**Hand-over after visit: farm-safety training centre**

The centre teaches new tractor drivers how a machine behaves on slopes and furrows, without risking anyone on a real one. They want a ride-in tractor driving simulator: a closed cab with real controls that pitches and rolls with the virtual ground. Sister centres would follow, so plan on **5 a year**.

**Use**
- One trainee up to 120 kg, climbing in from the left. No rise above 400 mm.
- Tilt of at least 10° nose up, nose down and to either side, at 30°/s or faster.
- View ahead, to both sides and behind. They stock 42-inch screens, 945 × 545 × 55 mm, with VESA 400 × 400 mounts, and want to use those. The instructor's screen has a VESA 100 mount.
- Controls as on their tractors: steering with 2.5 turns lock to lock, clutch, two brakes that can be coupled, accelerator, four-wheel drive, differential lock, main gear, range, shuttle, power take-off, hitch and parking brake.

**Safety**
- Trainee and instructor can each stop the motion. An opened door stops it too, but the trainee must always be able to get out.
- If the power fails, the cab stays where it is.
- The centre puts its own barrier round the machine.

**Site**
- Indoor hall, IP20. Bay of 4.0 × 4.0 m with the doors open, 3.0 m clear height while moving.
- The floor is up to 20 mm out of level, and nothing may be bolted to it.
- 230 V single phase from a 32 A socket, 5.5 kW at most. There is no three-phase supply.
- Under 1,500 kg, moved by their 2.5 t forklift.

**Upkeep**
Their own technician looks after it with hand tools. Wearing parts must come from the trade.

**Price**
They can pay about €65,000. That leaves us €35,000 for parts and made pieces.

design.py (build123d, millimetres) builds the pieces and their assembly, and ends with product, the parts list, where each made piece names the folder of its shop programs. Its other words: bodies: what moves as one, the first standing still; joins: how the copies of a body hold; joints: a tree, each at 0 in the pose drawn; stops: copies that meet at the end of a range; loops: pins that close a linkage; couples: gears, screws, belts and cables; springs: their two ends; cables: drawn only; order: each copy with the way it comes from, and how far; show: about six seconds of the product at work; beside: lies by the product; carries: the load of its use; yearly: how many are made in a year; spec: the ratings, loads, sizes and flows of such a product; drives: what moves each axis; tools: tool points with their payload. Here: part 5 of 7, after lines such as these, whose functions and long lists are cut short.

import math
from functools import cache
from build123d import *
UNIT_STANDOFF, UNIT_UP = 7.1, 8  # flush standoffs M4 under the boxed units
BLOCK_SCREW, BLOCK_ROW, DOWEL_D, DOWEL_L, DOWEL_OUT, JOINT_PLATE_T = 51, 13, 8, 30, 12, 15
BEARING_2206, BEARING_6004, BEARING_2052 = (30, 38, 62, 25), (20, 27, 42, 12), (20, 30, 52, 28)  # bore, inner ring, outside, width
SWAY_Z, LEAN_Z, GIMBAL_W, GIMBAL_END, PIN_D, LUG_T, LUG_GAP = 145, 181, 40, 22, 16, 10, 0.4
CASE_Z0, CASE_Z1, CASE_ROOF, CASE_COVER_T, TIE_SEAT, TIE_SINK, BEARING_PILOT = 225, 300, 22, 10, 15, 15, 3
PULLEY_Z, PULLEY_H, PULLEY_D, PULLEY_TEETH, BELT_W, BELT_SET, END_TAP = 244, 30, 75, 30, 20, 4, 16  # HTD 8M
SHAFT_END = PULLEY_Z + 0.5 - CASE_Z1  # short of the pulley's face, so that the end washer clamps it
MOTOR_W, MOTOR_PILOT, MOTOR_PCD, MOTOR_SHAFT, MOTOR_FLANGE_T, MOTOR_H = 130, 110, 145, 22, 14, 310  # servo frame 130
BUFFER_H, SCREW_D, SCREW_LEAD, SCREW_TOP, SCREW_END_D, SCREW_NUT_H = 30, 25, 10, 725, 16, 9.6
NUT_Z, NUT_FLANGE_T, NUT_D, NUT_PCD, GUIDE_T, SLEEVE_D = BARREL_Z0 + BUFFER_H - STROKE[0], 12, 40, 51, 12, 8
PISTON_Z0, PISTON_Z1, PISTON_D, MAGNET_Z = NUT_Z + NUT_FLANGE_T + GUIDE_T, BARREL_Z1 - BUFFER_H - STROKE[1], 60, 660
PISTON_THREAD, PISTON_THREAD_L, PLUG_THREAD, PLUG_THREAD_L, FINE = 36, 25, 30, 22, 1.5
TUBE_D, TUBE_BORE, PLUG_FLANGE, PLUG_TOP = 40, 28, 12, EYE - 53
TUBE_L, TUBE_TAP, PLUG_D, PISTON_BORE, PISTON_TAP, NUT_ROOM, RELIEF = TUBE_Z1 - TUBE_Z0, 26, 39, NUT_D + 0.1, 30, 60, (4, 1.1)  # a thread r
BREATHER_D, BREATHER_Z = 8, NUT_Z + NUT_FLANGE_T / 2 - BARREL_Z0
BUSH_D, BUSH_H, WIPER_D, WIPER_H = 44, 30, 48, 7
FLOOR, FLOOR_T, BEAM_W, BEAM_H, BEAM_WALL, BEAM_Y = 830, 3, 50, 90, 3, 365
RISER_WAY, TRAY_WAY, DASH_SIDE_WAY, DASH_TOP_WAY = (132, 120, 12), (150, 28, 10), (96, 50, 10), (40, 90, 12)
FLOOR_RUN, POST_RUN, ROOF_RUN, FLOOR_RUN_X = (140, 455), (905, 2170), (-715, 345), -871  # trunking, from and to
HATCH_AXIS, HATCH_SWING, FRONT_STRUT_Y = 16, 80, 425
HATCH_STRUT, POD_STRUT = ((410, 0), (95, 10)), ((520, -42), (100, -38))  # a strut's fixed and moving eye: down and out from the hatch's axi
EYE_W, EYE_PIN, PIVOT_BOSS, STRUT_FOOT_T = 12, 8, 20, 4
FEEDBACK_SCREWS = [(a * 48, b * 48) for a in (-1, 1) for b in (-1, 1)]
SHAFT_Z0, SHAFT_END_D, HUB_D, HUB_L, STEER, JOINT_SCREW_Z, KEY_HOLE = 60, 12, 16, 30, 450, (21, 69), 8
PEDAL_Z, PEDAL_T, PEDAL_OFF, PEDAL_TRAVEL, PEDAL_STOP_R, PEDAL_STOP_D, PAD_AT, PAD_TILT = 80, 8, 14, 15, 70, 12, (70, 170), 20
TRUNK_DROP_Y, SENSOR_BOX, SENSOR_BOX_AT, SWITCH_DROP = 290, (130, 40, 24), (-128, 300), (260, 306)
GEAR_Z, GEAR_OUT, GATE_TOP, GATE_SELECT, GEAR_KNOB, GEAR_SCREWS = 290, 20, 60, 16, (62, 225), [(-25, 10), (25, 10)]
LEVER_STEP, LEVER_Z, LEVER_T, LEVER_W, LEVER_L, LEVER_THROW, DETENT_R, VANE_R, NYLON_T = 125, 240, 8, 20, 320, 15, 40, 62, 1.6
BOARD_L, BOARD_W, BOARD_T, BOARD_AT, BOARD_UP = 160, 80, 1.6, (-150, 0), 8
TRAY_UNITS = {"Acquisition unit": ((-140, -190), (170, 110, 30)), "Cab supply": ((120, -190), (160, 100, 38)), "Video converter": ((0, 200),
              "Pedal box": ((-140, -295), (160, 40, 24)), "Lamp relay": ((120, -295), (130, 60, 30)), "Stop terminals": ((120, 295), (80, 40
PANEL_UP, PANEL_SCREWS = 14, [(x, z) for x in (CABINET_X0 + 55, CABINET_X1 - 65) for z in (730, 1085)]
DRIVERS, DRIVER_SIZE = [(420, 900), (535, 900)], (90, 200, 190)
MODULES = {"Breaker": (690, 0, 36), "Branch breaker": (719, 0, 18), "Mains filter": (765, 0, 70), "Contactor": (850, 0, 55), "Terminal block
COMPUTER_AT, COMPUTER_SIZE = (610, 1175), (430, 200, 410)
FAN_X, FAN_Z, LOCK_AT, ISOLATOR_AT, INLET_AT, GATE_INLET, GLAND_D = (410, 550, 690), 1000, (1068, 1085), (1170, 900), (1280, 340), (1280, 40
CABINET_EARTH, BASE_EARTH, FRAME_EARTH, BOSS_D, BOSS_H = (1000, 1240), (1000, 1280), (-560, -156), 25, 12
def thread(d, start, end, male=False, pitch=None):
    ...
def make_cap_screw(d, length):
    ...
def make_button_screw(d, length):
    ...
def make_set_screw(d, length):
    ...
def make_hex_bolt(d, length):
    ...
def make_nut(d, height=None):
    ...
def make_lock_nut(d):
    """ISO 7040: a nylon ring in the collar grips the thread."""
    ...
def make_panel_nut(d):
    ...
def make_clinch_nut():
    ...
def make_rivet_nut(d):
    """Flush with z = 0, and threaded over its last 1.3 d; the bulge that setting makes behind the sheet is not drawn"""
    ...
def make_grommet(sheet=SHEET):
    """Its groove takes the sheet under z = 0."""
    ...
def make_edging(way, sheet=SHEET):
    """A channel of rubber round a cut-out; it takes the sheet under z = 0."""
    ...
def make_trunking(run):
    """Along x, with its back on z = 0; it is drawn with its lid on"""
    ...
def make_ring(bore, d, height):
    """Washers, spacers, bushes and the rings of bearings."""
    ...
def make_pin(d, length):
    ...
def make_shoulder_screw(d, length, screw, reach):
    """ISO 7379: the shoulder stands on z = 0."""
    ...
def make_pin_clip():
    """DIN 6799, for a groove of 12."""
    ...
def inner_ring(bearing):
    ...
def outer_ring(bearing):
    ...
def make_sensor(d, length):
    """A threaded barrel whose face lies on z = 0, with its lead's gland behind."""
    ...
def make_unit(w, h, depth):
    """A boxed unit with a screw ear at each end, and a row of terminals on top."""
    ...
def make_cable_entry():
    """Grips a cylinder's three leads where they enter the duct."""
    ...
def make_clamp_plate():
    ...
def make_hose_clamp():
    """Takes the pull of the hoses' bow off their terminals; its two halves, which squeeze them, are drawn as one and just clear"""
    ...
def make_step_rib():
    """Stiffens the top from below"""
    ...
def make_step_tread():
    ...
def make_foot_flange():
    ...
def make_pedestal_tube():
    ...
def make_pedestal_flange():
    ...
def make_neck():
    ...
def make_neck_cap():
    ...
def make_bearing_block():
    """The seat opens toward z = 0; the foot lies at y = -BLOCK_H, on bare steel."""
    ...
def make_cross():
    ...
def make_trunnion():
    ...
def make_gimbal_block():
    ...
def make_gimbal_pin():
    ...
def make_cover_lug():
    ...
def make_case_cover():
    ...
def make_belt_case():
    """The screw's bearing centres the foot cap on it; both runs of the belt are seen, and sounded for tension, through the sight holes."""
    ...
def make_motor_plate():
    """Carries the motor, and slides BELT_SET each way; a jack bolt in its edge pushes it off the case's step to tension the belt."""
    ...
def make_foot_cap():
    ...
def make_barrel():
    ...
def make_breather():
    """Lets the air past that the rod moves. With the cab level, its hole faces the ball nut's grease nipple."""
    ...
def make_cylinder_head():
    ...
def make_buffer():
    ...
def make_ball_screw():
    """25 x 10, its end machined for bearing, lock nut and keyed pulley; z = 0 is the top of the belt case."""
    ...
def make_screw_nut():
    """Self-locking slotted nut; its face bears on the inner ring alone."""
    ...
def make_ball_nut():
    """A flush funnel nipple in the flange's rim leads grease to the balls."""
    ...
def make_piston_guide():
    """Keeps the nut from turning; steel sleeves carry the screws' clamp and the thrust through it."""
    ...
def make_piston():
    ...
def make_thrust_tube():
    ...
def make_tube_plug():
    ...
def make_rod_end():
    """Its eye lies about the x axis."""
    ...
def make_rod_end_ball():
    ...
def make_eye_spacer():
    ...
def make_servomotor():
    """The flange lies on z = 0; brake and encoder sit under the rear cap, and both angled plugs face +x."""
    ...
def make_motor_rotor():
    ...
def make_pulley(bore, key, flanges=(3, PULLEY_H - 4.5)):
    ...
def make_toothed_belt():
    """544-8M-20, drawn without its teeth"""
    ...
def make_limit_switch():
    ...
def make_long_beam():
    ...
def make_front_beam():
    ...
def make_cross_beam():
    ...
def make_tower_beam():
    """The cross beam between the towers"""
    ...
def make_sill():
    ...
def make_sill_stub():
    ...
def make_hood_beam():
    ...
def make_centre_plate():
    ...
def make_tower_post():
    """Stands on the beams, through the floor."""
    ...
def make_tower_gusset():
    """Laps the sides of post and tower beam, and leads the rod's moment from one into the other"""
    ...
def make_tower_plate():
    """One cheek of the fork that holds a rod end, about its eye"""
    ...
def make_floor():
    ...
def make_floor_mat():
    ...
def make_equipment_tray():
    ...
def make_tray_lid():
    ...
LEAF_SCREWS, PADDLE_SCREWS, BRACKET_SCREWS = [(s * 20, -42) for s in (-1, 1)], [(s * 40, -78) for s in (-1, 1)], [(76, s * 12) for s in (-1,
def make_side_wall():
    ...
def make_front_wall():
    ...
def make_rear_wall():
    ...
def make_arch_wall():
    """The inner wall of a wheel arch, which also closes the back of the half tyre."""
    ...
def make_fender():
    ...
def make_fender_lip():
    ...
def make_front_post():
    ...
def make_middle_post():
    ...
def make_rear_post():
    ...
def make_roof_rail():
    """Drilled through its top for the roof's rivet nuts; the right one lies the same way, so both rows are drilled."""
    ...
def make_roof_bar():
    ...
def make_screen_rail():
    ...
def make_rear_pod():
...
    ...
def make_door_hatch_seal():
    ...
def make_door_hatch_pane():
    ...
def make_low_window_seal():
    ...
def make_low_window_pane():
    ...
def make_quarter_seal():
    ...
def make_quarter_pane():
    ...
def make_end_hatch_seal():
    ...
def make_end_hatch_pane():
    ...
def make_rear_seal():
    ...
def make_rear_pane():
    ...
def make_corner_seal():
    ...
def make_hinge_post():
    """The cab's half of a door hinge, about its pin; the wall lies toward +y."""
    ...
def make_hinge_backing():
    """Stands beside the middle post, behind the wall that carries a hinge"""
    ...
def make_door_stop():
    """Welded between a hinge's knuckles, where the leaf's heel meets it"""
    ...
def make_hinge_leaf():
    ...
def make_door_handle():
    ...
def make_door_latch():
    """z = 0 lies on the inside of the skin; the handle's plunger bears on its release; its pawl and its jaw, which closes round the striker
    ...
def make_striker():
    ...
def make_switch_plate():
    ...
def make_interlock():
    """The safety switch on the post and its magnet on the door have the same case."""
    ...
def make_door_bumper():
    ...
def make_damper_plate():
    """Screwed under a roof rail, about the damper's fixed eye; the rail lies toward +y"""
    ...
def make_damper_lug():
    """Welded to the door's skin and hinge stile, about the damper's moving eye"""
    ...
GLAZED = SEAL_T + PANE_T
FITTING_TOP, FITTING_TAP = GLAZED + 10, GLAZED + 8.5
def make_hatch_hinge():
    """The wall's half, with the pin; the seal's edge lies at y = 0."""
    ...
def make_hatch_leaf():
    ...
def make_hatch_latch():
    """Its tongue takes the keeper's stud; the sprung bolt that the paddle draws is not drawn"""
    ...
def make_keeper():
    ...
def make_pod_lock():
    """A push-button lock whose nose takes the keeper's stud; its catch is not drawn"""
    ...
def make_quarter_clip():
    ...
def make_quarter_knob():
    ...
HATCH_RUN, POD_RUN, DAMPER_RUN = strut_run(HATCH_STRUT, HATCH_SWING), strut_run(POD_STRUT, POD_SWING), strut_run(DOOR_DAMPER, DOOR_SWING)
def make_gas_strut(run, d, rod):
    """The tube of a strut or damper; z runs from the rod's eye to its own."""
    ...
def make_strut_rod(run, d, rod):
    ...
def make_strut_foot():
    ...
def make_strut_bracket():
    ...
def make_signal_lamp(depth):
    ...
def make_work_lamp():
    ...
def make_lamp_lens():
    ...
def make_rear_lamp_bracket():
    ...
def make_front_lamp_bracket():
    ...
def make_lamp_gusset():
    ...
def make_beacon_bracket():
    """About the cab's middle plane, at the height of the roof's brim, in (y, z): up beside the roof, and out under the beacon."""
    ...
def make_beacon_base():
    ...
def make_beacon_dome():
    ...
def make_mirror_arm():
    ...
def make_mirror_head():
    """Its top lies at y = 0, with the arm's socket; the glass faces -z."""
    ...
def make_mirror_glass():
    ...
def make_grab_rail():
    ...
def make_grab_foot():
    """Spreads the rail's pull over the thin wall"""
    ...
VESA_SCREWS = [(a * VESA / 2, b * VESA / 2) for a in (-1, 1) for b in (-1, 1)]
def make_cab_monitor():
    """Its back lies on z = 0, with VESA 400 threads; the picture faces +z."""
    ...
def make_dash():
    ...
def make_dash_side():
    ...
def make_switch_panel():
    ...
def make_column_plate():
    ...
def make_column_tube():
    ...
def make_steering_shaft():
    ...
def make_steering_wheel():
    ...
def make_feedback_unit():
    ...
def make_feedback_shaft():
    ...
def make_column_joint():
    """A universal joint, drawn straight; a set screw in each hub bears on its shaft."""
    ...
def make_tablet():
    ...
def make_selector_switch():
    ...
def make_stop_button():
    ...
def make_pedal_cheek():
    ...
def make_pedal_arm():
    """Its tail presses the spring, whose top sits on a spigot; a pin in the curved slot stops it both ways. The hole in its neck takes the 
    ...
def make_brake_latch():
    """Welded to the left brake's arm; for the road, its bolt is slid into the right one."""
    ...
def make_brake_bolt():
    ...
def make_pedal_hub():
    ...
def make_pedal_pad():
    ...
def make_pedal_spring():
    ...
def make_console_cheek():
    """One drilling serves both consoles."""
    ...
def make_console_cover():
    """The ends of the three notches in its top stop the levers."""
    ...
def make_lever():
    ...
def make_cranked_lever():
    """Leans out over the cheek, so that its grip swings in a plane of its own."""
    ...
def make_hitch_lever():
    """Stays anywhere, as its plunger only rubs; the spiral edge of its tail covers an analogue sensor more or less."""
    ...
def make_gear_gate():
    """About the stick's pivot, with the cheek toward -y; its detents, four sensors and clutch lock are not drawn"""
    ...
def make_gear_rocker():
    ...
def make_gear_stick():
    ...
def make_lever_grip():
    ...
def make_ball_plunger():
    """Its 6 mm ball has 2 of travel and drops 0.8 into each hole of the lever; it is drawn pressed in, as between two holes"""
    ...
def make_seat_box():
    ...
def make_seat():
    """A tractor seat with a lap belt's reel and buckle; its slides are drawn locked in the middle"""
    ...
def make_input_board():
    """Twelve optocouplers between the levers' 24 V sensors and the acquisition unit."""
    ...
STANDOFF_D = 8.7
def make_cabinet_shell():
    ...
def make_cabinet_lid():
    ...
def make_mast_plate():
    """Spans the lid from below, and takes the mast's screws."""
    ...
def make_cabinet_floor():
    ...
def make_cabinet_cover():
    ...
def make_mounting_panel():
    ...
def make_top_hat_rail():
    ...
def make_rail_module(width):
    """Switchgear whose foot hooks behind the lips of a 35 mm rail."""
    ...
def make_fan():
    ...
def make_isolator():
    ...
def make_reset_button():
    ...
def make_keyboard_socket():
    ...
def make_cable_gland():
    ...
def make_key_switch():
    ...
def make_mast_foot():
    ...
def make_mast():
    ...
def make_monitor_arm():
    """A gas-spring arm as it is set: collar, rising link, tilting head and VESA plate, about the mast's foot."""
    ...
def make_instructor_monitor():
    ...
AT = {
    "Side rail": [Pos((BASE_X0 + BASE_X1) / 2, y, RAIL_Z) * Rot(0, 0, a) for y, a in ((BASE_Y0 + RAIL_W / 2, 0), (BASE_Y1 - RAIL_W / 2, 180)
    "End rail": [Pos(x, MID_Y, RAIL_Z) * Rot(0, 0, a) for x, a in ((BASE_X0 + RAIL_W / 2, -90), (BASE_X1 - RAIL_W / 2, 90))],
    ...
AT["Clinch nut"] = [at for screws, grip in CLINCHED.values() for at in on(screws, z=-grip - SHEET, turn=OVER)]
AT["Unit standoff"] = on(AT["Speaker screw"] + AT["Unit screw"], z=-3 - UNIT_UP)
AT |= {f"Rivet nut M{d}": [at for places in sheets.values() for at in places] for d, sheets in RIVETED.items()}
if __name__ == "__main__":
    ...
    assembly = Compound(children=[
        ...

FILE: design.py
        *[place * make_step_rib() for place in AT["Step rib"]],  # Step rib
        *[place * make_step_tread() for place in AT["Step tread"]],  # Step tread
        *[place * make_foot_flange() for place in AT["Foot flange"]],  # Foot flange
        *[place * make_pedestal_tube() for place in AT["Pedestal tube"]],  # Pedestal tube
        *[place * make_pedestal_flange() for place in AT["Pedestal flange"]],  # Pedestal flange
        *[place * make_hex_bolt(10, 25) for place in AT["Pedestal bolt"]],  # Pedestal bolt
        *[place * make_neck() for place in AT["Neck"]],  # Neck
        *[place * make_neck_cap() for place in AT["Neck cap"]],  # Neck cap
        *[place * make_hex_bolt(10, 40) for place in AT["Flange bolt"]],  # Flange bolt
        *[place * make_lock_nut(10) for place in AT["Flange nut"]],  # Flange nut
        *[place * make_cross() for place in AT["Cross"]],  # Cross
        *[place * make_trunnion() for place in AT["Trunnion"]],  # Trunnion
        *[place * inner_ring(BEARING_2206) for place in AT["Joint bearing inner"]],  # Joint bearing inner
        *[place * outer_ring(BEARING_2206) for place in AT["Joint bearing outer"]],  # Joint bearing outer
        *[place * make_bearing_block() for place in AT["Bearing block"]],  # Bearing block
        *[place * make_cap_screw(10, 35) for place in AT["Block screw"]],  # Block screw
        *[place * make_pin(DOWEL_D, DOWEL_L) for place in AT["Block dowel"]],  # Block dowel
        *[place * make_gimbal_block() for place in AT["Gimbal block"]],  # Gimbal block
        *[place * make_ring(PIN_D + 0.03, PIN_D + 2, GIMBAL_W) for place in AT["Sway bush"]],  # Sway bush
        *[place * make_ring(PIN_D + 0.03, PIN_D + 2, GIMBAL_W) for place in AT["Lean bush"]],  # Lean bush
        *[place * make_gimbal_pin() for place in AT["Gimbal pin"]],  # Gimbal pin
        *[place * make_pin_clip() for place in AT["Pin clip"]],  # Pin clip
        *[place * make_cover_lug() for place in AT["Cover lug"]],  # Cover lug
        *[place * make_case_cover() for place in AT["Case cover"]],  # Case cover
        *[place * make_cap_screw(8, 25) for place in AT["Case screw"]],  # Case screw
        *[place * make_belt_case() for place in AT["Belt case"]],  # Belt case
        *[place * make_motor_plate() for place in AT["Motor plate"]],  # Motor plate
        *[place * make_hex_bolt(6, 25) for place in AT["Jack bolt"]],  # Jack bolt
        *[place * make_ring(8.4, 16, 1.6) for place in AT["Plate washer"]],  # Plate washer
        *[place * make_cap_screw(8, 35) for place in AT["Plate screw"]],  # Plate screw
        *[place * make_foot_cap() for place in AT["Foot cap"]],  # Foot cap
        *[place * inner_ring(BEARING_2052) for place in AT["Screw bearing inner"]],  # Screw bearing inner
        *[place * outer_ring(BEARING_2052) for place in AT["Screw bearing outer"]],  # Screw bearing outer
        *[place * make_ball_screw() for place in AT["Ball screw"]],  # Ball screw
        *[place * make_screw_nut() for place in AT["Screw nut"]],  # Screw nut
        *[place * make_pulley(SCREW_END_D, 5) for place in AT["Screw pulley"]],  # Screw pulley
        *[place * make_pulley(MOTOR_SHAFT, 6, ()) for place in AT["Motor pulley"]],  # Motor pulley
        *[place * make_ring(6.6, 28, 3) for place in AT["Pulley washer"]],  # Pulley washer
        *[place * make_cap_screw(6, 16) for place in AT["Pulley screw"]],  # Pulley screw
        *[place * make_toothed_belt() for place in AT["Toothed belt"]],  # Toothed belt
        *[place * make_servomotor() for place in AT["Servomotor"]],  # Servomotor
        *[place * make_motor_rotor() for place in AT["Motor rotor"]],  # Motor rotor
        *[place * make_cap_screw(8, 30) for place in AT["Motor screw"]],  # Motor screw
        *[place * make_barrel() for place in AT["Barrel"]],  # Barrel
        *[place * make_cap_screw(8, 70) for place in AT["Foot screw"]],  # Foot screw
        *[place * make_buffer() for place in AT["Lower buffer"]],  # Lower buffer
        *[place * make_buffer() for place in AT["Upper buffer"]],  # Upper buffer
        *[place * make_ball_nut() for place in AT["Ball nut"]],  # Ball nut
        *[place * make_piston_guide() for place in AT["Piston guide"]],  # Piston guide
        *[place * make_piston() for place in AT["Piston"]],  # Piston
        *[place * make_pin(8, 4) for place in AT["Piston magnet"]],  # Piston magnet
        *[place * make_ring(5.3, SLEEVE_D, GUIDE_T) for place in AT["Guide sleeve"]],  # Guide sleeve
        *[place * make_cap_screw(5, 30) for place in AT["Nut screw"]],  # Nut screw
        *[place * make_thrust_tube() for place in AT["Thrust tube"]],  # Thrust tube
        *[place * make_tube_plug() for place in AT["Tube plug"]],  # Tube plug
        *[place * make_cylinder_head() for place in AT["Cylinder head"]],  # Cylinder head
        *[place * make_ring(TUBE_D + 0.04, BUSH_D, BUSH_H) for place in AT["Head bush"]],  # Head bush
        *[place * make_ring(TUBE_D, WIPER_D, WIPER_H) for place in AT["Wiper"]],  # Wiper
        *[place * make_cap_screw(8, 60) for place in AT["Head screw"]],  # Head screw
        *[place * make_limit_switch() for place in AT["Limit switch"]],  # Limit switch
        *[place * make_breather() for place in AT["Breather"]],  # Breather
        *[place * make_nut(20, 10) for place in AT["Jam nut"]],  # Jam nut
        *[place * make_rod_end() for place in AT["Rod end"]],  # Rod end
        *[place * make_rod_end_ball() for place in AT["Rod end ball"]],  # Rod end ball
        *[place * make_eye_spacer() for place in AT["Eye spacer"]],  # Eye spacer
        *[place * make_hex_bolt(20, 100) for place in AT["Eye bolt"]],  # Eye bolt
        *[place * make_lock_nut(20) for place in AT["Eye nut"]],  # Eye nut
        *[place * make_front_beam() for place in AT["Front beam"]],  # Front beam
        *[place * make_long_beam() for place in AT["Long beam"]],  # Long beam
        *[place * make_cross_beam() for place in AT["Cross beam"]],  # Cross beam
        *[place * make_tower_beam() for place in AT["Tower beam"]],  # Tower beam
        *[place * make_sill() for place in AT["Sill"]],  # Sill
        *[place * make_sill_stub() for place in AT["Sill stub"]],  # Sill stub
        *[place * make_hood_beam() for place in AT["Hood beam"]],  # Hood beam
        *[place * make_centre_plate() for place in AT["Centre plate"]],  # Centre plate
        *[place * make_floor() for place in AT["Floor"]],  # Floor
        *[place * make_tower_post() for place in AT["Tower post"]],  # Tower post
        *[place * make_tower_gusset() for place in AT["Tower gusset"]],  # Tower gusset
        *[place * make_tower_plate() for place in AT["Tower plate"]],  # Tower plate
        *[place * make_arch_wall() for place in AT["Arch wall"]],  # Arch wall
        *[place * make_wheel_stay() for place in AT["Wheel stay"]],  # Wheel stay
        *[place * make_fender() for place in AT["Fender"]],  # Fender
        *[place * make_fender_lip() for place in AT["Fender lip"]],  # Fender lip
        *[place * make_side_wall() for place in AT["Side wall"]],  # Side wall
        *[place * make_front_wall() for place in AT["Front wall"]],  # Front wall
        *[place * make_rear_wall() for place in AT["Rear wall"]],  # Rear wall
        *[place * make_front_post() for place in AT["Front post"]],  # Front post
        *[place * make_middle_post() for place in AT["Middle post"]],  # Middle post
        *[place * make_rear_post() for place in AT["Rear post"]],  # Rear post
        *[place * make_roof_rail() for place in AT["Roof rail"]],  # Roof rail
        *[place * make_roof_bar() for place in AT["Roof bar"]],  # Roof bar
        *[place * make_screen_rail() for place in AT["Screen rail"]],  # Screen rail
        *[place * make_rear_pod() for place in AT["Rear pod"]],  # Rear pod
        *[place * make_pod_lug() for place in AT["Pod lug"]],  # Pod lug
        *[place * make_ring(6, PIVOT_BOSS, PIVOT_BOSS) for place in AT["Pivot boss"]],  # Pivot boss
        *[place * make_shoulder_screw(EYE_PIN, EYE_W, 6, 11) for place in AT["Pod pivot"]],  # Pod pivot
        *[place * make_corner_plate() for place in AT["Corner plate"]],  # Corner plate
        *[place * make_rear_visor() for place in AT["Rear visor"]],  # Rear visor
        *[place * make_front_lamp_bracket() for place in AT["Front lamp bracket"]],  # Front lamp bracket
        *[place * make_lamp_gusset() for place in AT["Lamp gusset"]],  # Lamp gusset
        *[place * make_rear_lamp_bracket() for place in AT["Rear lamp bracket"]],  # Rear lamp bracket
        *[place * make_mirror_arm() for place in AT["Mirror arm"]],  # Mirror arm
        *[place * make_grab_foot() for place in AT["Grab foot"]],  # Grab foot
        *[place * make_grab_rail() for place in AT["Grab rail"]],  # Grab rail
        *[place * make_hinge_backing() for place in AT["Hinge backing"]],  # Hinge backing
        *[place * make_hinge_post() for place in AT["Hinge post"]],  # Hinge post
        *[place * make_door_stop() for place in AT["Door stop"]],  # Door stop
        *[place * make_striker() for place in AT["Striker"]],  # Striker
        *[place * make_hood_base() for place in AT["Hood base"]],  # Hood base
        *[place * make_hood() for place in AT["Hood"]],  # Hood
        *[place * make_hood_vent() for place in AT["Hood vent"]],  # Hood vent
        *[place * make_button_screw(5, 10) for place in AT["Hood screw"]],  # Hood screw
        *[place * make_roof() for place in AT["Roof"]],  # Roof
        *[place * make_button_screw(5, 16) for place in AT["Roof screw"]],  # Roof screw
        *[place * make_half_tyre() for place in AT["Half tyre"]],  # Half tyre
        *[place * make_wheel_disc() for place in AT["Wheel disc"]],  # Wheel disc
        *[place * make_hex_bolt(8, 20) for place in AT["Stay bolt"]],  # Stay bolt
        *[place * make_hex_bolt(8, 20) for place in AT["Wheel bolt"]],  # Wheel bolt
        *[place * make_ring(8.4, 16, 1.6) for place in AT["Wheel washer"]],  # Wheel washer
        *[place * make_lock_nut(8) for place in AT["Wheel nut"]],  # Wheel nut
        *[place * make_junction_box() for place in AT["Junction box"]],  # Junction box
        *[place * make_box_socket() for place in AT["Box socket"]],  # Box socket
        *[place * make_panel_nut(50) for place in AT["Socket nut"]],  # Socket nut
        *[place * make_button_screw(5, 10) for place in AT["Box screw"]],  # Box screw
        *[place * make_door_skin() for place in AT["Door skin"]],  # Door skin
        *[place * make_left_pod() for place in AT["Left pod"]],  # Left pod
        *[place * make_right_pod() for place in AT["Right pod"]],  # Right pod
        *[place * make_door_stile() for place in AT["Door stile"]],  # Door stile
        *[place * make_hinge_stile() for place in AT["Hinge stile"]],  # Hinge stile
        *[place * make_door_rail() for place in AT["Door rail"]],  # Door rail
        *[place * make_door_sill() for place in AT["Door sill"]],  # Door sill
        *[place * make_door_bow() for place in AT["Door bow"]],  # Door bow
        *[place * make_hinge_leaf() for place in AT["Hinge leaf"]],  # Hinge leaf
        *[place * make_door_handle() for place in AT["Door handle"]],  # Door handle
        *[place * make_door_latch() for place in AT["Door latch"]],  # Door latch
        *[place * make_cap_screw(5, 20) for place in AT["Latch screw"]],  # Latch screw
        *[place * make_cap_screw(5, 12) for place in AT["Handle screw"]],  # Handle screw
        *[place * make_damper_plate() for place in AT["Damper plate"]],  # Damper plate
        *[place * make_cap_screw(6, 20) for place in AT["Damper screw"]],  # Damper screw
        *[place * make_damper_lug() for place in AT["Damper lug"]],  # Damper lug
        *[place * make_gas_strut(DAMPER_RUN, 22, 8) for place in AT["Door damper"]],  # Door damper
        *[place * make_strut_rod(DAMPER_RUN, 22, 8) for place in AT["Damper rod"]],  # Damper rod
        *[place * make_pod_grommet() for place in AT["Pod grommet"]],  # Pod grommet
        *[place * make_switch_plate() for place in AT["Switch plate"]],  # Switch plate
        *[place * make_interlock() for place in AT["Door switch"]],  # Door switch
        *[place * make_interlock() for place in AT["Door magnet"]],  # Door magnet
        *[place * make_button_screw(4, 12) for place in AT["Switch screw"]],  # Switch screw
        *[place * make_door_seal() for place in AT["Door seal"]],  # Door seal
        *[place * make_door_bumper() for place in AT["Door bumper"]],  # Door bumper
        *[place * make_door_hatch_seal() for place in AT["Door hatch seal"]],  # Door hatch seal
        *[place * make_door_hatch_pane() for place in AT["Door hatch pane"]],  # Door hatch pane
        *[place * make_low_window_seal() for place in AT["Low window seal"]],  # Low window seal
        *[place * make_low_window_pane() for place in AT["Low window pane"]],  # Low window pane
        *[place * make_quarter_seal() for place in AT["Quarter seal"]],  # Quarter seal
        *[place * make_quarter_pane() for place in AT["Quarter pane"]],  # Quarter pane
        *[place * make_end_hatch_seal() for place in AT["End hatch seal"]],  # End hatch seal
        *[place * make_end_hatch_pane() for place in AT["End hatch pane"]],  # End hatch pane
        *[place * make_rear_seal() for place in AT["Rear seal"]],  # Rear seal
        *[place * make_rear_pane() for place in AT["Rear pane"]],  # Rear pane
        *[place * make_corner_seal() for place in AT["Corner seal"]],  # Corner seal
        *[place * make_cab_monitor() for place in AT["Cab monitor"]],  # Cab monitor
        *[place * make_button_screw(6, 12) for place in AT["Monitor screw"]],  # Monitor screw
        *[place * make_hatch_hinge() for place in AT["Hatch hinge"]],  # Hatch hinge
        *[place * make_hatch_leaf() for place in AT["Hatch leaf"]],  # Hatch leaf
        *[place * make_button_screw(4, 20) for place in AT["Hinge screw"]],  # Hinge screw
        *[place * make_hatch_latch() for place in AT["Hatch latch"]],  # Hatch latch
        *[place * make_keeper() for place in AT["Hatch keeper"]],  # Hatch keeper
        *[place * make_pod_lock() for place in AT["Pod lock"]],  # Pod lock
        *[place * make_keeper() for place in AT["Pod keeper"]],  # Pod keeper
        *[place * make_button_screw(4, 20) for place in AT["Catch screw"]],  # Catch screw
        *[place * make_gas_strut(HATCH_RUN, 18, 8) for place in AT["Gas strut"]],  # Gas strut
        *[place * make_strut_rod(HATCH_RUN, 18, 8) for place in AT["Strut rod"]],  # Strut rod
        *[place * make_gas_strut(POD_RUN, 22, 10) for place in AT["Pod strut"]],  # Pod strut
        *[place * make_strut_rod(POD_RUN, 22, 10) for place in AT["Pod strut rod"]],  # Pod strut rod
        *[place * make_strut_foot() for place in AT["Strut foot"]],  # Strut foot
        *[place * make_strut_bracket() for place in AT["Strut bracket"]],  # Strut bracket
        *[place * make_shoulder_screw(EYE_PIN, EYE_W, 6, 11) for place in AT["Rod pivot"]],  # Rod pivot
        *[place * make_shoulder_screw(EYE_PIN, EYE_W, 6, 11) for place in AT["Tube pivot"]],  # Tube pivot
        *[place * make_button_screw(5, 12) for place in AT["Pane screw"]],  # Pane screw
        *[place * make_button_screw(4, 16) for place in AT["Strut screw"]],  # Strut screw
        *[place * make_quarter_clip() for place in AT["Quarter clip"]],  # Quarter clip
        *[place * make_button_screw(4, 20) for place in AT["Clip screw"]],  # Clip screw
        *[place * make_quarter_knob() for place in AT["Quarter knob"]],  # Quarter knob
        *[place * make_signal_lamp(84) for place in AT["Indicator"]],  # Indicator
        *[place * make_signal_lamp(46) for place in AT["Tail lamp"]],  # Tail lamp
        *[place * make_button_screw(4, 20) for place in AT["Signal screw"]],  # Signal screw
        *[place * make_grommet() for place in AT["Grommet"]],  # Grommet
        *[place * make_work_lamp() for place in AT["Work lamp"]],  # Work lamp
        *[place * make_lamp_lens() for place in AT["Lamp lens"]],  # Lamp lens
        *[place * make_button_screw(8, 16) for place in AT["Lamp screw"]],  # Lamp screw
        *[place * make_beacon_bracket() for place in AT["Beacon bracket"]],  # Beacon bracket
        *[place * make_beacon_base() for place in AT["Beacon base"]],  # Beacon base
        *[place * make_beacon_dome() for place in AT["Beacon dome"]],  # Beacon dome
        *[place * make_cap_screw(6, 12) for place in AT["Beacon screw"]],  # Beacon screw
        *[place * make_mirror_head() for place in AT["Mirror head"]],  # Mirror head
        *[place * make_mirror_glass() for place in AT["Mirror glass"]],  # Mirror glass
        *[place * make_dash() for place in AT["Dash"]],  # Dash
        *[place * make_dash_side() for place in AT["Dash side"]],  # Dash side
        *[place * make_edging(DASH_SIDE_WAY) for place in AT["Dash side edging"]],  # Dash side edging
        *[place * make_edging(DASH_TOP_WAY) for place in AT["Dash top edging"]],  # Dash top edging
        *[place * make_edging(RISER_WAY, FLOOR_T) for place in AT["Floor edging"]],  # Floor edging
        *[place * make_trunking(FLOOR_RUN) for place in AT["Floor trunking"]],  # Floor trunking
        *[place * make_trunking(POST_RUN) for place in AT["Post trunking"]],  # Post trunking
        *[place * make_trunking(ROOF_RUN) for place in AT["Roof trunking"]],  # Roof trunking
        *[place * make_switch_panel() for place in AT["Switch panel"]],  # Switch panel
        *[place * make_column_plate() for place in AT["Column plate"]],  # Column plate
        *[place * make_column_tube() for place in AT["Column tube"]],  # Column tube
        *[place * make_cap_screw(5, 12) for place in AT["Column screw"]],  # Column screw
        *[place * make_feedback_unit() for place in AT["Feedback unit"]],  # Feedback unit
        *[place * make_feedback_shaft() for place in AT["Feedback shaft"]],  # Feedback shaft
        *[place * make_cap_screw(5, 16) for place in AT["Feedback screw"]],  # Feedback screw
        *[place * make_column_joint() for place in AT["Column joint"]],  # Column joint
        *[place * make_set_screw(5, 6) for place in AT["Joint screw"]],  # Joint screw
        *[place * make_steering_shaft() for place in AT["Steering shaft"]],  # Steering shaft
        *[place * inner_ring(BEARING_6004) for place in AT["Column bearing inner"]],  # Column bearing inner
        *[place * outer_ring(BEARING_6004) for place in AT["Column bearing outer"]],  # Column bearing outer
        *[place * make_steering_wheel() for place in AT["Steering wheel"]],  # Steering wheel
        *[place * make_pin(5, 40) for place in AT["Hub pin"]],  # Hub pin
        *[place * make_tablet() for place in AT["Tablet"]],  # Tablet
        *[place * make_button_screw(4, 16) for place in AT["Tablet screw"]],  # Tablet screw
        *[place * make_selector_switch() for place in AT["Selector switch"]],  # Selector switch
        *[place * make_stop_button() for place in AT["Stop button"]],  # Stop button
        *[place * make_panel_nut(22) for place in AT["Ring nut"]],  # Ring nut
        *[place * make_pedal_cheek() for place in AT["Pedal cheek"]],  # Pedal cheek
        *[place * make_pedal_arm() for place in AT["Pedal arm"]],  # Pedal arm

        *[place * make_brake_latch() for place in AT["Brake latch"]],  # Brake latch
        *[place * make_brake_bolt() for place in AT["Brake bolt"]],  # Brake bolt
        *[place * make_pedal_pad() for place in AT["Pedal pad"]],  # Pedal pad
        *[place * make_pedal_hub() for place in AT["Pedal hub"]],  # Pedal hub
        *[place * make_shoulder_screw(12, 25, 10, 16) for place in AT["Pedal pivot"]],  # Pedal pivot
        *[place * make_nut(10, 5) for place in AT["Pedal pivot nut"]],  # Pedal pivot nut
        *[place * make_pin(PEDAL_STOP_D, 28) for place in AT["Pedal stop"]],  # Pedal stop
        *[place * make_sensor(12, 45) for place in AT["Pedal sensor"]],  # Pedal sensor
        *[place * make_nut(12, 6) for place in AT["Pedal sensor nut"]],  # Pedal sensor nut
        *[place * make_pedal_spring() for place in AT["Pedal spring"]],  # Pedal spring
        *[place * make_cap_screw(6, 16) for place in AT["Spring seat screw"]],  # Spring seat screw
        *[place * make_console_cheek() for place in AT["Console cheek"]],  # Console cheek
        *[place * make_console_cover() for place in AT["Console cover"]],  # Console cover
        *[place * make_button_screw(5, 10) for place in AT["Console screw"]],  # Console screw
        *[place * make_lever() for place in AT["Lever"]],  # Lever
        *[place * make_cranked_lever() for place in AT["Cranked lever"]],  # Cranked lever
        *[place * make_hitch_lever() for place in AT["Hitch lever"]],  # Hitch lever
        *[place * make_sensor(12, 45) for place in AT["Hitch sensor"]],  # Hitch sensor
        *[place * make_nut(12, 6) for place in AT["Hitch sensor nut"]],  # Hitch sensor nut
        *[place * make_gear_gate() for place in AT["Gear gate"]],  # Gear gate
        *[place * make_gear_rocker() for place in AT["Gear rocker"]],  # Gear rocker
        *[place * make_gear_stick() for place in AT["Gear stick"]],  # Gear stick
        *[place * make_cap_screw(5, 12) for place in AT["Gate screw"]],  # Gate screw
        *[place * make_lever_grip() for place in AT["Lever grip"]],  # Lever grip
        *[place * make_ring(8.4, 16, NYLON_T) for place in AT["Inner washer"]],  # Inner washer
        *[place * make_ring(8.4, 16, NYLON_T) for place in AT["Outer washer"]],  # Outer washer
        *[place * make_ring(8.4, 16, 0.5) for place in AT["Wave washer"]],  # Wave washer
        *[place * make_shoulder_screw(8, 12, 6, 11) for place in AT["Lever pivot"]],  # Lever pivot
        *[place * make_nut(6, 3) for place in AT["Lever pivot nut"]],  # Lever pivot nut
        *[place * make_ball_plunger() for place in AT["Ball plunger"]],  # Ball plunger
        *[place * make_nut(10, 5) for place in AT["Plunger nut"]],  # Plunger nut
        *[place * make_sensor(8, 30) for place in AT["Lever sensor"]],  # Lever sensor
        *[place * make_nut(8, 4) for place in AT["Lever sensor nut"]],  # Lever sensor nut
        *[place * make_unit(*SENSOR_BOX) for place in AT["Sensor box"]],  # Sensor box
        *[place * make_button_screw(4, 8) for place in AT["Sensor box screw"]],  # Sensor box screw
        *[place * make_grommet(FLOOR_T) for place in AT["Floor grommet"]],  # Floor grommet
        *[place * make_floor_mat() for place in AT["Floor mat"]],  # Floor mat
        *[place * make_seat_box() for place in AT["Seat box"]],  # Seat box
        *[place * make_seat() for place in AT["Seat"]],  # Seat
        *[place * make_cap_screw(6, 20) for place in AT["Seat screw"]],  # Seat screw
        *[place * make_unit(110, 110, 60) for place in AT["Speaker"]],  # Speaker
        *[place * make_button_screw(4, 8) for place in AT["Speaker screw"]],  # Speaker screw
        *[place * make_equipment_tray() for place in AT["Equipment tray"]],  # Equipment tray
        *[place * make_edging(TRAY_WAY) for place in AT["Tray edging"]],  # Tray edging
        *[place * make_tray_lid() for place in AT["Tray lid"]],  # Tray lid
        *[place * make_button_screw(5, 16) for place in AT["Lid screw"]],  # Lid screw
        *[place * make_cap_screw(6, 16) for place in AT["Tray screw"]],  # Tray screw
        *[place * make_unit(*TRAY_UNITS["Acquisition unit"][1]) for place in AT["Acquisition unit"]],  # Acquisition unit
        *[place * make_unit(*TRAY_UNITS["Cab supply"][1]) for place in AT["Cab supply"]],  # Cab supply
        *[place * make_unit(*TRAY_UNITS["Video converter"][1]) for place in AT["Video converter"]],  # Video converter
        *[place * make_unit(*TRAY_UNITS["Pedal box"][1]) for place in AT["Pedal box"]],  # Pedal box
        *[place * make_unit(*TRAY_UNITS["Lamp relay"][1]) for place in AT["Lamp relay"]],  # Lamp relay
        *[place * make_unit(*TRAY_UNITS["Stop terminals"][1]) for place in AT["Stop terminals"]],  # Stop terminals
        *[place * make_button_screw(4, 8) for place in AT["Unit screw"]],  # Unit screw
        *[place * make_ring(3, 4.2, BOARD_UP) for place in AT["Board standoff"]],  # Board standoff
        *[place * make_input_board() for place in AT["Input board"]],  # Input board
        *[place * make_cap_screw(3, 6) for place in AT["Board screw"]],  # Board screw
        *[place * make_cabinet_shell() for place in AT["Cabinet shell"]],  # Cabinet shell
        *[place * make_cabinet_floor() for place in AT["Cabinet floor"]],  # Cabinet floor
        *[place * make_cabinet_lid() for place in AT["Cabinet lid"]],  # Cabinet lid
        *[place * make_mast_plate() for place in AT["Mast plate"]],  # Mast plate
        *[place * make_button_screw(6, 16) for place in AT["Cabinet screw"]],  # Cabinet screw
        *[place * make_ring(6, STANDOFF_D, PANEL_UP) for place in AT["Panel standoff"]],  # Panel standoff
        *[place * make_mounting_panel() for place in AT["Mounting panel"]],  # Mounting panel
        *[place * make_button_screw(6, 12) for place in AT["Panel screw"]],  # Panel screw
        *[place * make_unit(DRIVER_SIZE[1], DRIVER_SIZE[0], DRIVER_SIZE[2]) for place in AT["Servo driver"]],  # Servo driver
        *[place * make_button_screw(4, 16) for place in AT["Driver screw"]],  # Driver screw
        *[place * make_top_hat_rail() for place in AT["Top hat rail"]],  # Top hat rail
        *[place * make_button_screw(4, 12) for place in AT["Rail screw"]],  # Rail screw
        *[place * make_rail_module(MODULES["Breaker"][2]) for place in AT["Breaker"]],  # Breaker
        *[place * make_rail_module(MODULES["Branch breaker"][2]) for place in AT["Branch breaker"]],  # Branch breaker
        *[place * make_rail_module(MODULES["Mains filter"][2]) for place in AT["Mains filter"]],  # Mains filter
        *[place * make_rail_module(MODULES["Contactor"][2]) for place in AT["Contactor"]],  # Contactor
        *[place * make_rail_module(MODULES["Terminal block"][2]) for place in AT["Terminal block"]],  # Terminal block
        *[place * make_rail_module(MODULES["PLC"][2]) for place in AT["PLC"]],  # PLC
        *[place * make_rail_module(MODULES["Safety relay"][2]) for place in AT["Safety relay"]],  # Safety relay
        *[place * make_rail_module(MODULES["Cabinet supply"][2]) for place in AT["Cabinet supply"]],  # Cabinet supply
        *[place * make_unit(*COMPUTER_SIZE) for place in AT["Computer"]],  # Computer
        *[place * make_button_screw(4, 16) for place in AT["Computer screw"]],  # Computer screw
        *[place * make_isolator() for place in AT["Isolator"]],  # Isolator
        *[place * make_reset_button() for place in AT["Reset button"]],  # Reset button
        *[place * make_keyboard_socket() for place in AT["Keyboard socket"]],  # Keyboard socket
        *[place * make_cable_gland() for place in AT["Cable gland"]],  # Cable gland
        *[place * make_panel_nut(GLAND_D) for place in AT["Gland nut"]],  # Gland nut
        *[place * make_ring(5, BOSS_D, BOSS_H) for place in AT["Earth boss"]],  # Earth boss
        *[place * make_button_screw(5, 10) for place in AT["Bond screw"]],  # Bond screw
        *[place * make_key_switch() for place in AT["Key switch"]],  # Key switch
        *[place * make_panel_nut(19) for place in AT["Key switch nut"]],  # Key switch nut
        *[place * make_button_screw(5, 10) for place in AT["Earth screw"]],  # Earth screw
        *[place * make_cabinet_cover() for place in AT["Cabinet cover"]],  # Cabinet cover
        *[place * make_button_screw(5, 10) for place in AT["Cover screw"]],  # Cover screw
        *[place * make_fan() for place in AT["Fan"]],  # Fan
        *[place * make_button_screw(4, 12) for place in AT["Fan screw"]],  # Fan screw
        *[place * make_mast_foot() for place in AT["Mast foot"]],  # Mast foot
        *[place * make_cap_screw(5, 16) for place in AT["Mast screw"]],  # Mast screw
        *[place * make_mast() for place in AT["Mast"]],  # Mast
        *[place * make_monitor_arm() for place in AT["Monitor arm"]],  # Monitor arm
        *[place * make_set_screw(6, 8) for place in AT["Mast set screw"]],  # Mast set screw
        *[place * make_instructor_monitor() for place in AT["Instructor monitor"]],  # Instructor monitor
        *[place * make_button_screw(4, 12) for place in AT["Display screw"]],  # Display screw
        *[place * make_grommet() for place in AT["Lid grommet"]],  # Lid grommet
        *[place * make_clamp_plate() for place in AT["Clamp plate"]],  # Clamp plate
        *[place * make_hose_clamp() for place in AT["Hose clamp"]],  # Hose clamp
        *[place * make_cap_screw(5, 30) for place in AT["Clamp screw"]],  # Clamp screw
        *[place * make_cable_entry() for place in AT["Cable entry"]],  # Cable entry
        *[place * make_clinch_nut() for place in AT["Clinch nut"]],  # Clinch nut
        *[place * make_ring(4, UNIT_STANDOFF, UNIT_UP) for place in AT["Unit standoff"]],  # Unit standoff
        *[place * make_rivet_nut(4) for place in AT["Rivet nut M4"]],  # Rivet nut M4
        *[place * make_rivet_nut(5) for place in AT["Rivet nut M5"]],  # Rivet nut M5
        *[place * make_rivet_nut(6) for place in AT["Rivet nut M6"]],  # Rivet nut M6
    ])


# ---------------------------------------------------------------- the pieces

S235, DC01, C45, AL6061, EPDM = "mild steel S235", "steel DC01", "steel C45", "aluminium 6061-T6", "rubber EPDM"
BLACK, ORANGE, DARK, TINTED = "#17181b paint", "#d2401a paint", "#1c1d20 plastic", "#23272c clear"


def made(material, finish, *names, **more):
    return {name: {"folder": name.lower().replace(" ", "_"), "material": material, "finish": finish, **more} for name in names}


def standard(kind, *names):
    return {name: {"bought": kind} for name in names}


def unit(name, kind, finish, grams, material="steel", **more):
    return {name: {"bought": kind, "finish": finish, "material": material, "grams": grams, **more}}


def sockets(points, d, z0, z1):
    return [thread(d, (*p, z0), (*p, z1)) for p in points]


def shank(d, z0, z1, pitch=None):
    return [thread(d, (0, 0, z0), (0, 0, z1), True, pitch)]


def lug_thread(z):
    return [thread(6, (EYE_W / 2, 0, z), (EYE_W / 2 + 13, 0, z))]


SERVO = "AC servomotor 2 kW 9.55 N m 2000 rpm 230 V, frame 130, with 24 V brake and absolute encoder"
BALL_SCREW, SCREW_BEARING, ROD_END = "ball screw 25x10 with flanged nut", "screw support bearing ZKLN2052-2RS, 60 degrees, 26 kN running and 47 kN at rest", "rod end M20x1.5, bore 20"
JOINT_BEARING = "sealed spherical roller bearing BS2-2206-2RS, 30x62x25"
HATCH_HINGE, PADDLE_LATCH, BUTTON_LOCK = "glass hatch hinge 70", "glass hatch paddle latch 96x100 with keeper", "push-button lock 22x84 with keeper"
HATCH_SPRING, POD_SPRING, DAMPER = "gas strut 315, stroke 100, 80 N", "gas strut 420, stroke 45, 250 N", "hydraulic door damper 352, stroke 220, 800 N at 0.1 m/s both ways"
SHIFTER, BARREL_BOLT = "four-speed H-gate shifter with detents, four sensors and lock solenoid 24 V", "weld-on barrel bolt 10 with ball detent"
FEEDBACK, HINGE, LATCH = "force-feedback steering motor unit 24 V 3 N m with encoder, USB", "weld-on cab door hinge 110", "rotary cab door latch with inside release and striker"
END_THREAD = sockets([(0, 0)], 6, SHAFT_END, SHAFT_END + END_TAP)

PIECES = {
    **made(S235, BLACK, "Side rail", "End rail", "Cross member", "Well", "Well lug", "Pedestal pad", "Foot plate", "Foot gusset", "Fork pocket", "Front deck", "Rear deck", "Foot flange", "Pedestal tube", "Pedestal flange", "Neck", "Neck cap",
           "Cover lug", "Case cover", "Front beam", "Long beam", "Cross beam", "Sill", "Sill stub", "Hood beam", "Centre plate", "Floor", "Tower post", "Tower plate", "Wheel stay", "Mirror arm", "Grab rail",
           "Column plate", "Column tube", "Pedal cheek", "Pedal arm", "Pedal pad", "Console cheek", "Screen rail", "Door stop", "Tower gusset", "Grab foot", "Switch plate", "Mast plate",
           "Tower beam", "Damper plate", "Corner plate", "Prop lug"),
    **made(DC01, BLACK, "Rear duct", "Duct cap", "Centre duct", "Front cover", "Fixed step", "Arch wall", "Front lamp bracket", "Lamp gusset", "Rear lamp bracket", "Hood base", "Seat box", "Equipment tray",
           "Hand hole cover", "Tray lid", "Cabinet shell", "Cabinet floor", "Cabinet lid", "Cabinet cover"),
    **made(DC01, ORANGE, "Fender", "Fender lip", "Side wall", "Front wall", "Rear wall", "Rear pod", "Door skin", "Left pod", "Right pod", "Beacon bracket"),
    **made(S235, ORANGE, "Front post", "Middle post", "Rear post", "Roof rail", "Roof bar", "Hinge backing", "Door stile", "Hinge stile", "Door rail", "Door sill", "Door bow", "Damper lug", "Pod lug"),
    **made(DC01, "#3a3c40 paint", "Dash", "Dash side", "Console cover", "Switch panel"),
    **made(DC01, "#7d858c paint", "Rear visor"),
    **made(DC01, "#c9c6bc paint", "Junction box"),
    **made("galvanised steel DX51D", "zinc steel", "Mounting panel"),
    **made("structural steel S355", "zinc steel", "Lever", "Cranked lever", "Hitch lever"),
    **made("aluminium 5052-H32", "aluminium", "Loose step", "Step end", "Step rib"),
    **made(C45, "blackened steel", "Cross", "Trunnion", "Bearing block", "Gimbal block", "Gimbal pin", "Eye spacer", "Steering shaft"),
    **made(C45, "blackened steel", "Tube plug", threads=shank(PLUG_THREAD, -4, -PLUG_THREAD_L, FINE)),
    **made("structural steel S355", "chrome", "Thrust tube", threads=shank(PISTON_THREAD, 0, PISTON_THREAD_L - RELIEF[0], FINE) + [thread(PLUG_THREAD, (0, 0, TUBE_L), (0, 0, TUBE_L - TUBE_TAP), pitch=FINE)]),
    **made(AL6061, BLACK, "Belt case", "Motor plate", "Foot cap", "Cylinder head"),
    **made(AL6061, "aluminium", "Piston", threads=[thread(PISTON_THREAD, (0, 0, PISTON_Z1 - PISTON_Z0), (0, 0, PISTON_Z1 - PISTON_Z0 - PISTON_TAP), pitch=FINE)]),
    **made("aluminium 6063-T6", "aluminium", "Barrel"),
    **made("acetal (POM)", "white plastic", "Piston guide"),
    **unit("Pedal hub", "sintered bronze bush 12x18x25, faced to 24.8", "bronze", 24, "bronze"),
    **unit("Pedal spring", "compression spring, wire 3, outside 22, free length 78", "blackened steel", 37),
    **made("ABS", "#d2401a plastic", "Roof", "Hood"),
    **made("ABS", "#c8601e plastic", "Wheel disc"),
    **made("ABS", "#2b2d2f plastic", "Half tyre", "Hood vent"),
    **made(EPDM, "black rubber", "Low window seal", "Quarter seal", "Rear seal", "Corner seal", "Floor mat"),
    **made("foam", "black rubber", "Door seal", "Door hatch seal", "End hatch seal"),
    **made(EPDM, "#5b5a57 rubber", "Step tread"),
    **made("acrylic", TINTED, "Door hatch pane", "Low window pane"),
    **made("acrylic", "#33353a plastic", "Quarter pane", "End hatch pane", "Rear pane"),
    **made("FR4", "green", "Input board"),
    **standard("ISO4762 M10x35", "Block screw"),
    **standard("ISO4762 M8x35", "Plate screw"),
    **standard("ISO4762 M8x25", "Case screw"),
    **standard("ISO4762 M8x30", "Motor screw"),
    **standard("ISO4762 M8x60", "Head screw"),
    **standard("ISO4762 M8x70", "Foot screw"),
    **standard("ISO4762 M6x20", "Seat screw", "Damper screw"),
    **standard("ISO4762 M6x16", "Pulley screw", "Spring seat screw", "Tray screw"),
    **standard("ISO4762 M6x12", "Beacon screw"),
    **standard("ISO4762 M5x30", "Nut screw", "Clamp screw"),
    **standard("ISO4762 M5x20", "Latch screw"),
    **standard("ISO4762 M5x16", "Feedback screw", "Mast screw"),
    **standard("ISO4762 M5x12", "Column screw", "Handle screw", "Gate screw"),
    **standard("ISO4762 M3x6", "Board screw"),
    **standard("ISO7380 M8x16", "Lamp screw"),
    **standard("ISO7380 M6x16", "Cabinet screw"),
    **standard("ISO7380 M6x12", "Monitor screw", "Panel screw"),
    **standard("ISO7380 M5x16", "Deck screw", "Roof screw", "Lid screw"),
    **standard("ISO7380 M5x12", "Pane screw"),
    **standard("ISO7380 M5x10", "Hood screw", "Box screw", "Console screw", "Cover screw", "Earth screw", "Bond screw"),
    **standard("ISO7380 M4x20", "Hinge screw", "Catch screw", "Clip screw", "Signal screw"),
    **standard("ISO7380 M4x16", "Strut screw", "Tablet screw", "Driver screw", "Computer screw"),
    **standard("ISO7380 M4x12", "Fan screw", "Display screw", "Rail screw", "Switch screw"),
    **standard("ISO7380 M4x8", "Speaker screw", "Sensor box screw", "Unit screw"),
    **standard("ISO4017 M10x25", "Pedestal bolt"),
    **standard("ISO4017 M10x40", "Flange bolt"),
    **standard("ISO4017 M8x20", "Stay bolt", "Wheel bolt"),
    **standard("ISO4017 M6x25", "Jack bolt"),
    **standard("ISO4032 M20", "Foot nut"),
    **standard("ISO7040 M20", "Eye nut"),
    **standard("ISO7040 M10", "Flange nut"),
    **standard("ISO7040 M8", "Wheel nut"),
    **standard("ISO4035 M20x1.5", "Jam nut"),
    **standard("ISO4035 M12x1", "Pedal sensor nut", "Hitch sensor nut"),
    **standard("ISO4035 M8x1", "Lever sensor nut"),
    **standard("ISO4035 M10", "Pedal pivot nut", "Plunger nut"),
    **standard("ISO4035 M6", "Lever pivot nut"),
    **standard("DIN6799 12", "Pin clip"),
    **standard("ISO4026 M6x8", "Mast set screw"),
    **standard("ISO4026 M5x6", "Joint screw"),
    **standard("ISO2338 5x40", "Hub pin"),
    **standard("ISO2338 8x30", "Block dowel"),
    **standard("ISO2338 12x28", "Pedal stop"),
    **standard("NYLON M8", "Inner washer", "Outer washer"),
    **standard("DIN137 M8", "Wave washer"),
    **standard("MAGNET 8x4", "Piston magnet"),
    **standard("CLINCH M5", "Clinch nut"),
    **standard("ISO7089 M8", "Wheel washer", "Plate washer"),
    **standard("STANDOFF M3x8", "Board standoff"),
    **standard("STANDOFF M4x8", "Unit standoff"),
    **standard("STANDOFF M6x14", "Panel standoff"),
    **standard("BEARING 6004", "Column bearing inner", "Column bearing outer"),
    **unit("Levelling foot", "levelling foot M20x120, pad 96", "chrome", 900, threads=shank(20, 40, 150)),
    **unit("Sway bush", "PTFE-lined plain bush 16x18x40", "bronze", 15, "bronze"),
    **unit("Lean bush", "PTFE-lined plain bush 16x18x40", "bronze", 15, "bronze"),
    **unit("Head bush", "PTFE-lined plain bush 40x44x30", "bronze", 58, "bronze"),
    **unit("Guide sleeve", "knurled compression limiter 5.3x8x12", "zinc steel", 3),
    **unit("Breather", "sintered bronze breather M8", "bronze", 7, "bronze", threads=shank(BREATHER_D, 0, -6)),
    **unit("Wiper", "rod wiper 40x48x7 NBR", "black rubber", 5, "rubber NBR"),
    **unit("Lower buffer", "polyurethane buffer ring 41x60x27", "#c9a227 rubber", 55, "TPU"),
    **unit("Upper buffer", "polyurethane buffer ring 41x60x27", "#c9a227 rubber", 55, "TPU"),
    **unit("Joint bearing inner", JOINT_BEARING, "steel", 90),
    **unit("Joint bearing outer", JOINT_BEARING, "steel", 250),
    **unit("Screw bearing inner", SCREW_BEARING, "steel", 85),
    **unit("Screw bearing outer", SCREW_BEARING, "steel", 225),
    **unit("Ball screw", BALL_SCREW, "steel", 1640, threads=shank(20, -BEARING_PILOT, -BEARING_PILOT - 10, 1) + END_THREAD),
    **unit("Ball nut", BALL_SCREW, "steel", 620),
    **unit("Screw nut", "self-locking slotted nut GUK M20x1", "steel", 28, threads=[thread(20, (0, 0, 0), (0, 0, SCREW_NUT_H), pitch=1)]),
    **unit("Screw pulley", "timing pulley HTD 30-8M-20, bore 16 with keyway", "aluminium", 330, "aluminium"),
    **unit("Motor pulley", "timing pulley HTD 30-8M-20 without flanges, bore 22 with keyway", "aluminium", 315, "aluminium"),
    **unit("Pulley washer", "shaft end washer 6.6x28x3", "zinc steel", 14),
    **unit("Toothed belt", "timing belt HTD 544-8M-20", "black rubber", 62, "rubber CR"),
    **unit("Servomotor", SERVO, BLACK, 8600),
    **unit("Motor rotor", SERVO, "steel", 3400, threads=END_THREAD),
    **unit("Limit switch", "magnetic limit switch 24 V with a clip for a 5 mm groove", DARK, 12, "PA6"),
    **unit("Eye bolt", "hexagon bolt ISO 4014 M20x100 8.8, plain where the ball sits", "zinc steel", 310, threads=shank(20, -54, -100)),
    **unit("Rod end", ROD_END, "zinc steel", 270, threads=shank(20, -78, -32, FINE)),
    **unit("Rod end ball", ROD_END, "steel", 80),
    **unit("Hinge post", HINGE, BLACK, 950, S235),
    **unit("Hinge leaf", HINGE, BLACK, 520, S235),
    **unit("Striker", LATCH, "zinc steel", 25, S235),
    **unit("Door latch", LATCH, "zinc steel", 520),
    **unit("Door handle", "cab door handle with push-button lock", DARK, 380, "PA6", threads=sockets(HANDLE_SCREWS, 5, 0, 14)),
    **unit("Door switch", "coded magnetic safety switch 24 V, two channels, closes within 8 mm", "#c81e1e plastic", 70, "PA6"),
    **unit("Door magnet", "coded magnet 88x25x13", "#c81e1e plastic", 55, "PA6"),
    **unit("Door bumper", "self-adhesive rubber door bumper 76x34x24", "black rubber", 60, EPDM),
    **unit("Box socket", "service socket for a 50 mm panel hole", "#8b9097 plastic", 90, "PA6", threads=shank(50, 0, -30, FINE)),
    **unit("Cab monitor", "42 inch LCD monitor 1920x1080 230 V 80 W, VESA 400", DARK, 10000, "ABS", threads=sockets(VESA_SCREWS, 6, 0, 14)),
    **unit("Hatch hinge", HATCH_HINGE, BLACK, 110, "zinc"),
    **unit("Hatch leaf", HATCH_HINGE, BLACK, 130, "zinc", threads=sockets(LEAF_SCREWS, 5, GLAZED, FITTING_TAP)),
    **unit("Hatch latch", PADDLE_LATCH, "#b9bcc0 paint", 220, "aluminium", threads=sockets(PADDLE_SCREWS, 5, GLAZED, FITTING_TAP)),
    **unit("Hatch keeper", PADDLE_LATCH, BLACK, 70),
    **unit("Pod lock", BUTTON_LOCK, "chrome", 180, "zinc", threads=shank(22, 0, -20, 1)),
    **unit("Pod keeper", BUTTON_LOCK, BLACK, 70),
    **unit("Gas strut", HATCH_SPRING, BLACK, 130),
    **unit("Strut rod", HATCH_SPRING, "chrome", 110),
    **unit("Pod strut", POD_SPRING, BLACK, 220),
    **unit("Pod strut rod", POD_SPRING, "chrome", 220),
    **unit("Door damper", DAMPER, BLACK, 290),
    **unit("Damper rod", DAMPER, "chrome", 140),
    **unit("Strut foot", "gas strut wall bracket, M6", BLACK, 85, threads=lug_thread(HATCH_AXIS)),
    **unit("Strut bracket", "gas strut glass bracket, M6", BLACK, 80, "aluminium", threads=lug_thread(HATCH_AXIS + HATCH_STRUT[1][1]) + sockets(BRACKET_SCREWS, 5, GLAZED, FITTING_TAP)),
    **unit("Pivot boss", "weld-on boss 20x20, M6", ORANGE, 45, S235, threads=sockets([(0, 0)], 6, PIVOT_BOSS, 0)),
    **unit("Rod pivot", "shoulder screw ISO 7379 8x12 M6", "blackened steel", 11, threads=shank(6, 0, -11)),
    **unit("Tube pivot", "shoulder screw ISO 7379 8x12 M6", "blackened steel", 11, threads=shank(6, 0, -11)),
    **unit("Pod pivot", "shoulder screw ISO 7379 8x12 M6", "blackened steel", 11, threads=shank(6, 0, -11)),
    **unit("Quarter clip", "quarter window stay clip", DARK, 30, "PA6"),
    **unit("Quarter knob", "glass fixing button 38", DARK, 15, "PA6"),
    **unit("Indicator", "LED indicator lamp 24 V 3 W", DARK, 180, "PC"),
    **unit("Tail lamp", "LED tail lamp 24 V 3 W", "#b3252b plastic", 180, "PC"),
    **unit("Work lamp", "LED work lamp 24 V 10 W", DARK, 420, "aluminium", threads=sockets([(0, 0)], 8, 0, 18)),
    **unit("Lamp lens", "LED work lamp 24 V 10 W", "#e8ebee plastic", 40, "PC"),
    **unit("Beacon base", "amber LED beacon 24 V 5 W", DARK, 140, "ABS", threads=sockets([(0, 0)], 6, 0, 14)),
    **unit("Beacon dome", "amber LED beacon 24 V 5 W", "#f08a12 plastic", 70, "PC"),
    **unit("Mirror head", "tractor mirror head 176x264 with clamp for a 12 mm arm", DARK, 380, "PP"),
    **unit("Mirror glass", "tractor mirror head 176x264 with clamp for a 12 mm arm", "chrome", 250, "glass"),
    **unit("Feedback unit", FEEDBACK, DARK, 2200, "ABS", threads=sockets(FEEDBACK_SCREWS, 5, 0, -14)),
    **unit("Feedback shaft", FEEDBACK, "steel", 400),
    **unit("Column joint", "universal joint 12x24, hubs tapped M5", "steel", 170, threads=[thread(5, (6, 0, z), (12, 0, z)) for z in JOINT_SCREW_Z]),
    **unit("Steering wheel", "tractor steering wheel 380, bore 16", DARK, 1500, "PP"),
    **unit("Tablet", "dashboard tablet 8 inch in its holder, 5 V 10 W", DARK, 600, "ABS"),
    **unit("Selector switch", "22 mm selector switch 24 V", DARK, 50, "PA6", threads=shank(22, 0, -45, 1)),
    **unit("Stop button", "22 mm emergency stop button, two contacts", "#c81e1e plastic", 70, "PA6", threads=shank(22, 0, -45, 1)),
    **unit("Pedal pivot", "shoulder screw ISO 7379 12x25 M10", "blackened steel", 42, threads=shank(10, 0, -16)),
    **unit("Pedal sensor", "inductive analogue sensor M12x1 24 V, 0 to 10 V", "nickel", 30, "brass", threads=shank(12, 0, 45, 1)),
    **unit("Hitch sensor", "inductive analogue sensor M12x1 24 V, 0 to 10 V", "nickel", 30, "brass", threads=shank(12, 0, 45, 1)),
    **unit("Brake latch", BARREL_BOLT, BLACK, 115, S235),
    **unit("Brake bolt", BARREL_BOLT, "zinc steel", 65),
    **unit("Gear gate", SHIFTER, BLACK, 750, threads=[thread(5, (x, -GEAR_OUT, z), (x, 9 - GEAR_OUT, z)) for x, z in GEAR_SCREWS]),
    **unit("Gear rocker", SHIFTER, "steel", 100),
    **unit("Gear stick", SHIFTER, BLACK, 190),
    **unit("Lever pivot", "shoulder screw ISO 7379 8x12 M6", "blackened steel", 11, threads=shank(6, 0, -11)),
    **unit("Lever grip", "push-on lever grip for a 20x8 bar", "#d2401a plastic", 55, "TPE"),
    **unit("Ball plunger", "ball plunger M10x19, heavy spring, 54 to 104 N", "blackened steel", 8, threads=shank(10, 0, -19)),
    **unit("Lever sensor", "inductive proximity sensor M8x1 24 V, range 2 mm", "nickel", 15, "brass", threads=shank(8, 0, 30, 1)),
    **unit("Sensor box", "distribution box for six M8 sensors", DARK, 120, "PA6"),
    **unit("Seat", "tractor seat with slides and lap belt", "#222326 plastic", 19000),
    **unit("Speaker", "speaker 8 ohm 10 W", DARK, 550, "ABS"),
    **unit("Acquisition unit", "USB acquisition unit, 8 analogue and 32 digital inputs, 5 V 2 W", "#d8d8d2 plastic", 300, "ABS"),
    **unit("Cab supply", "power supply 230 V to 24 V 150 W, fused and current-limited, covered terminals", "aluminium", 650, "aluminium"),
    **unit("Pedal box", "distribution box for eight 24 V analogue sensors", DARK, 160, "PA6"),
    **unit("Lamp relay", "USB relay module, eight fused outputs 24 V 2 A", DARK, 190, "ABS"),
    **unit("Stop terminals", "covered terminal block, 12 ways", "#e6c619 plastic", 80, "PA6"),
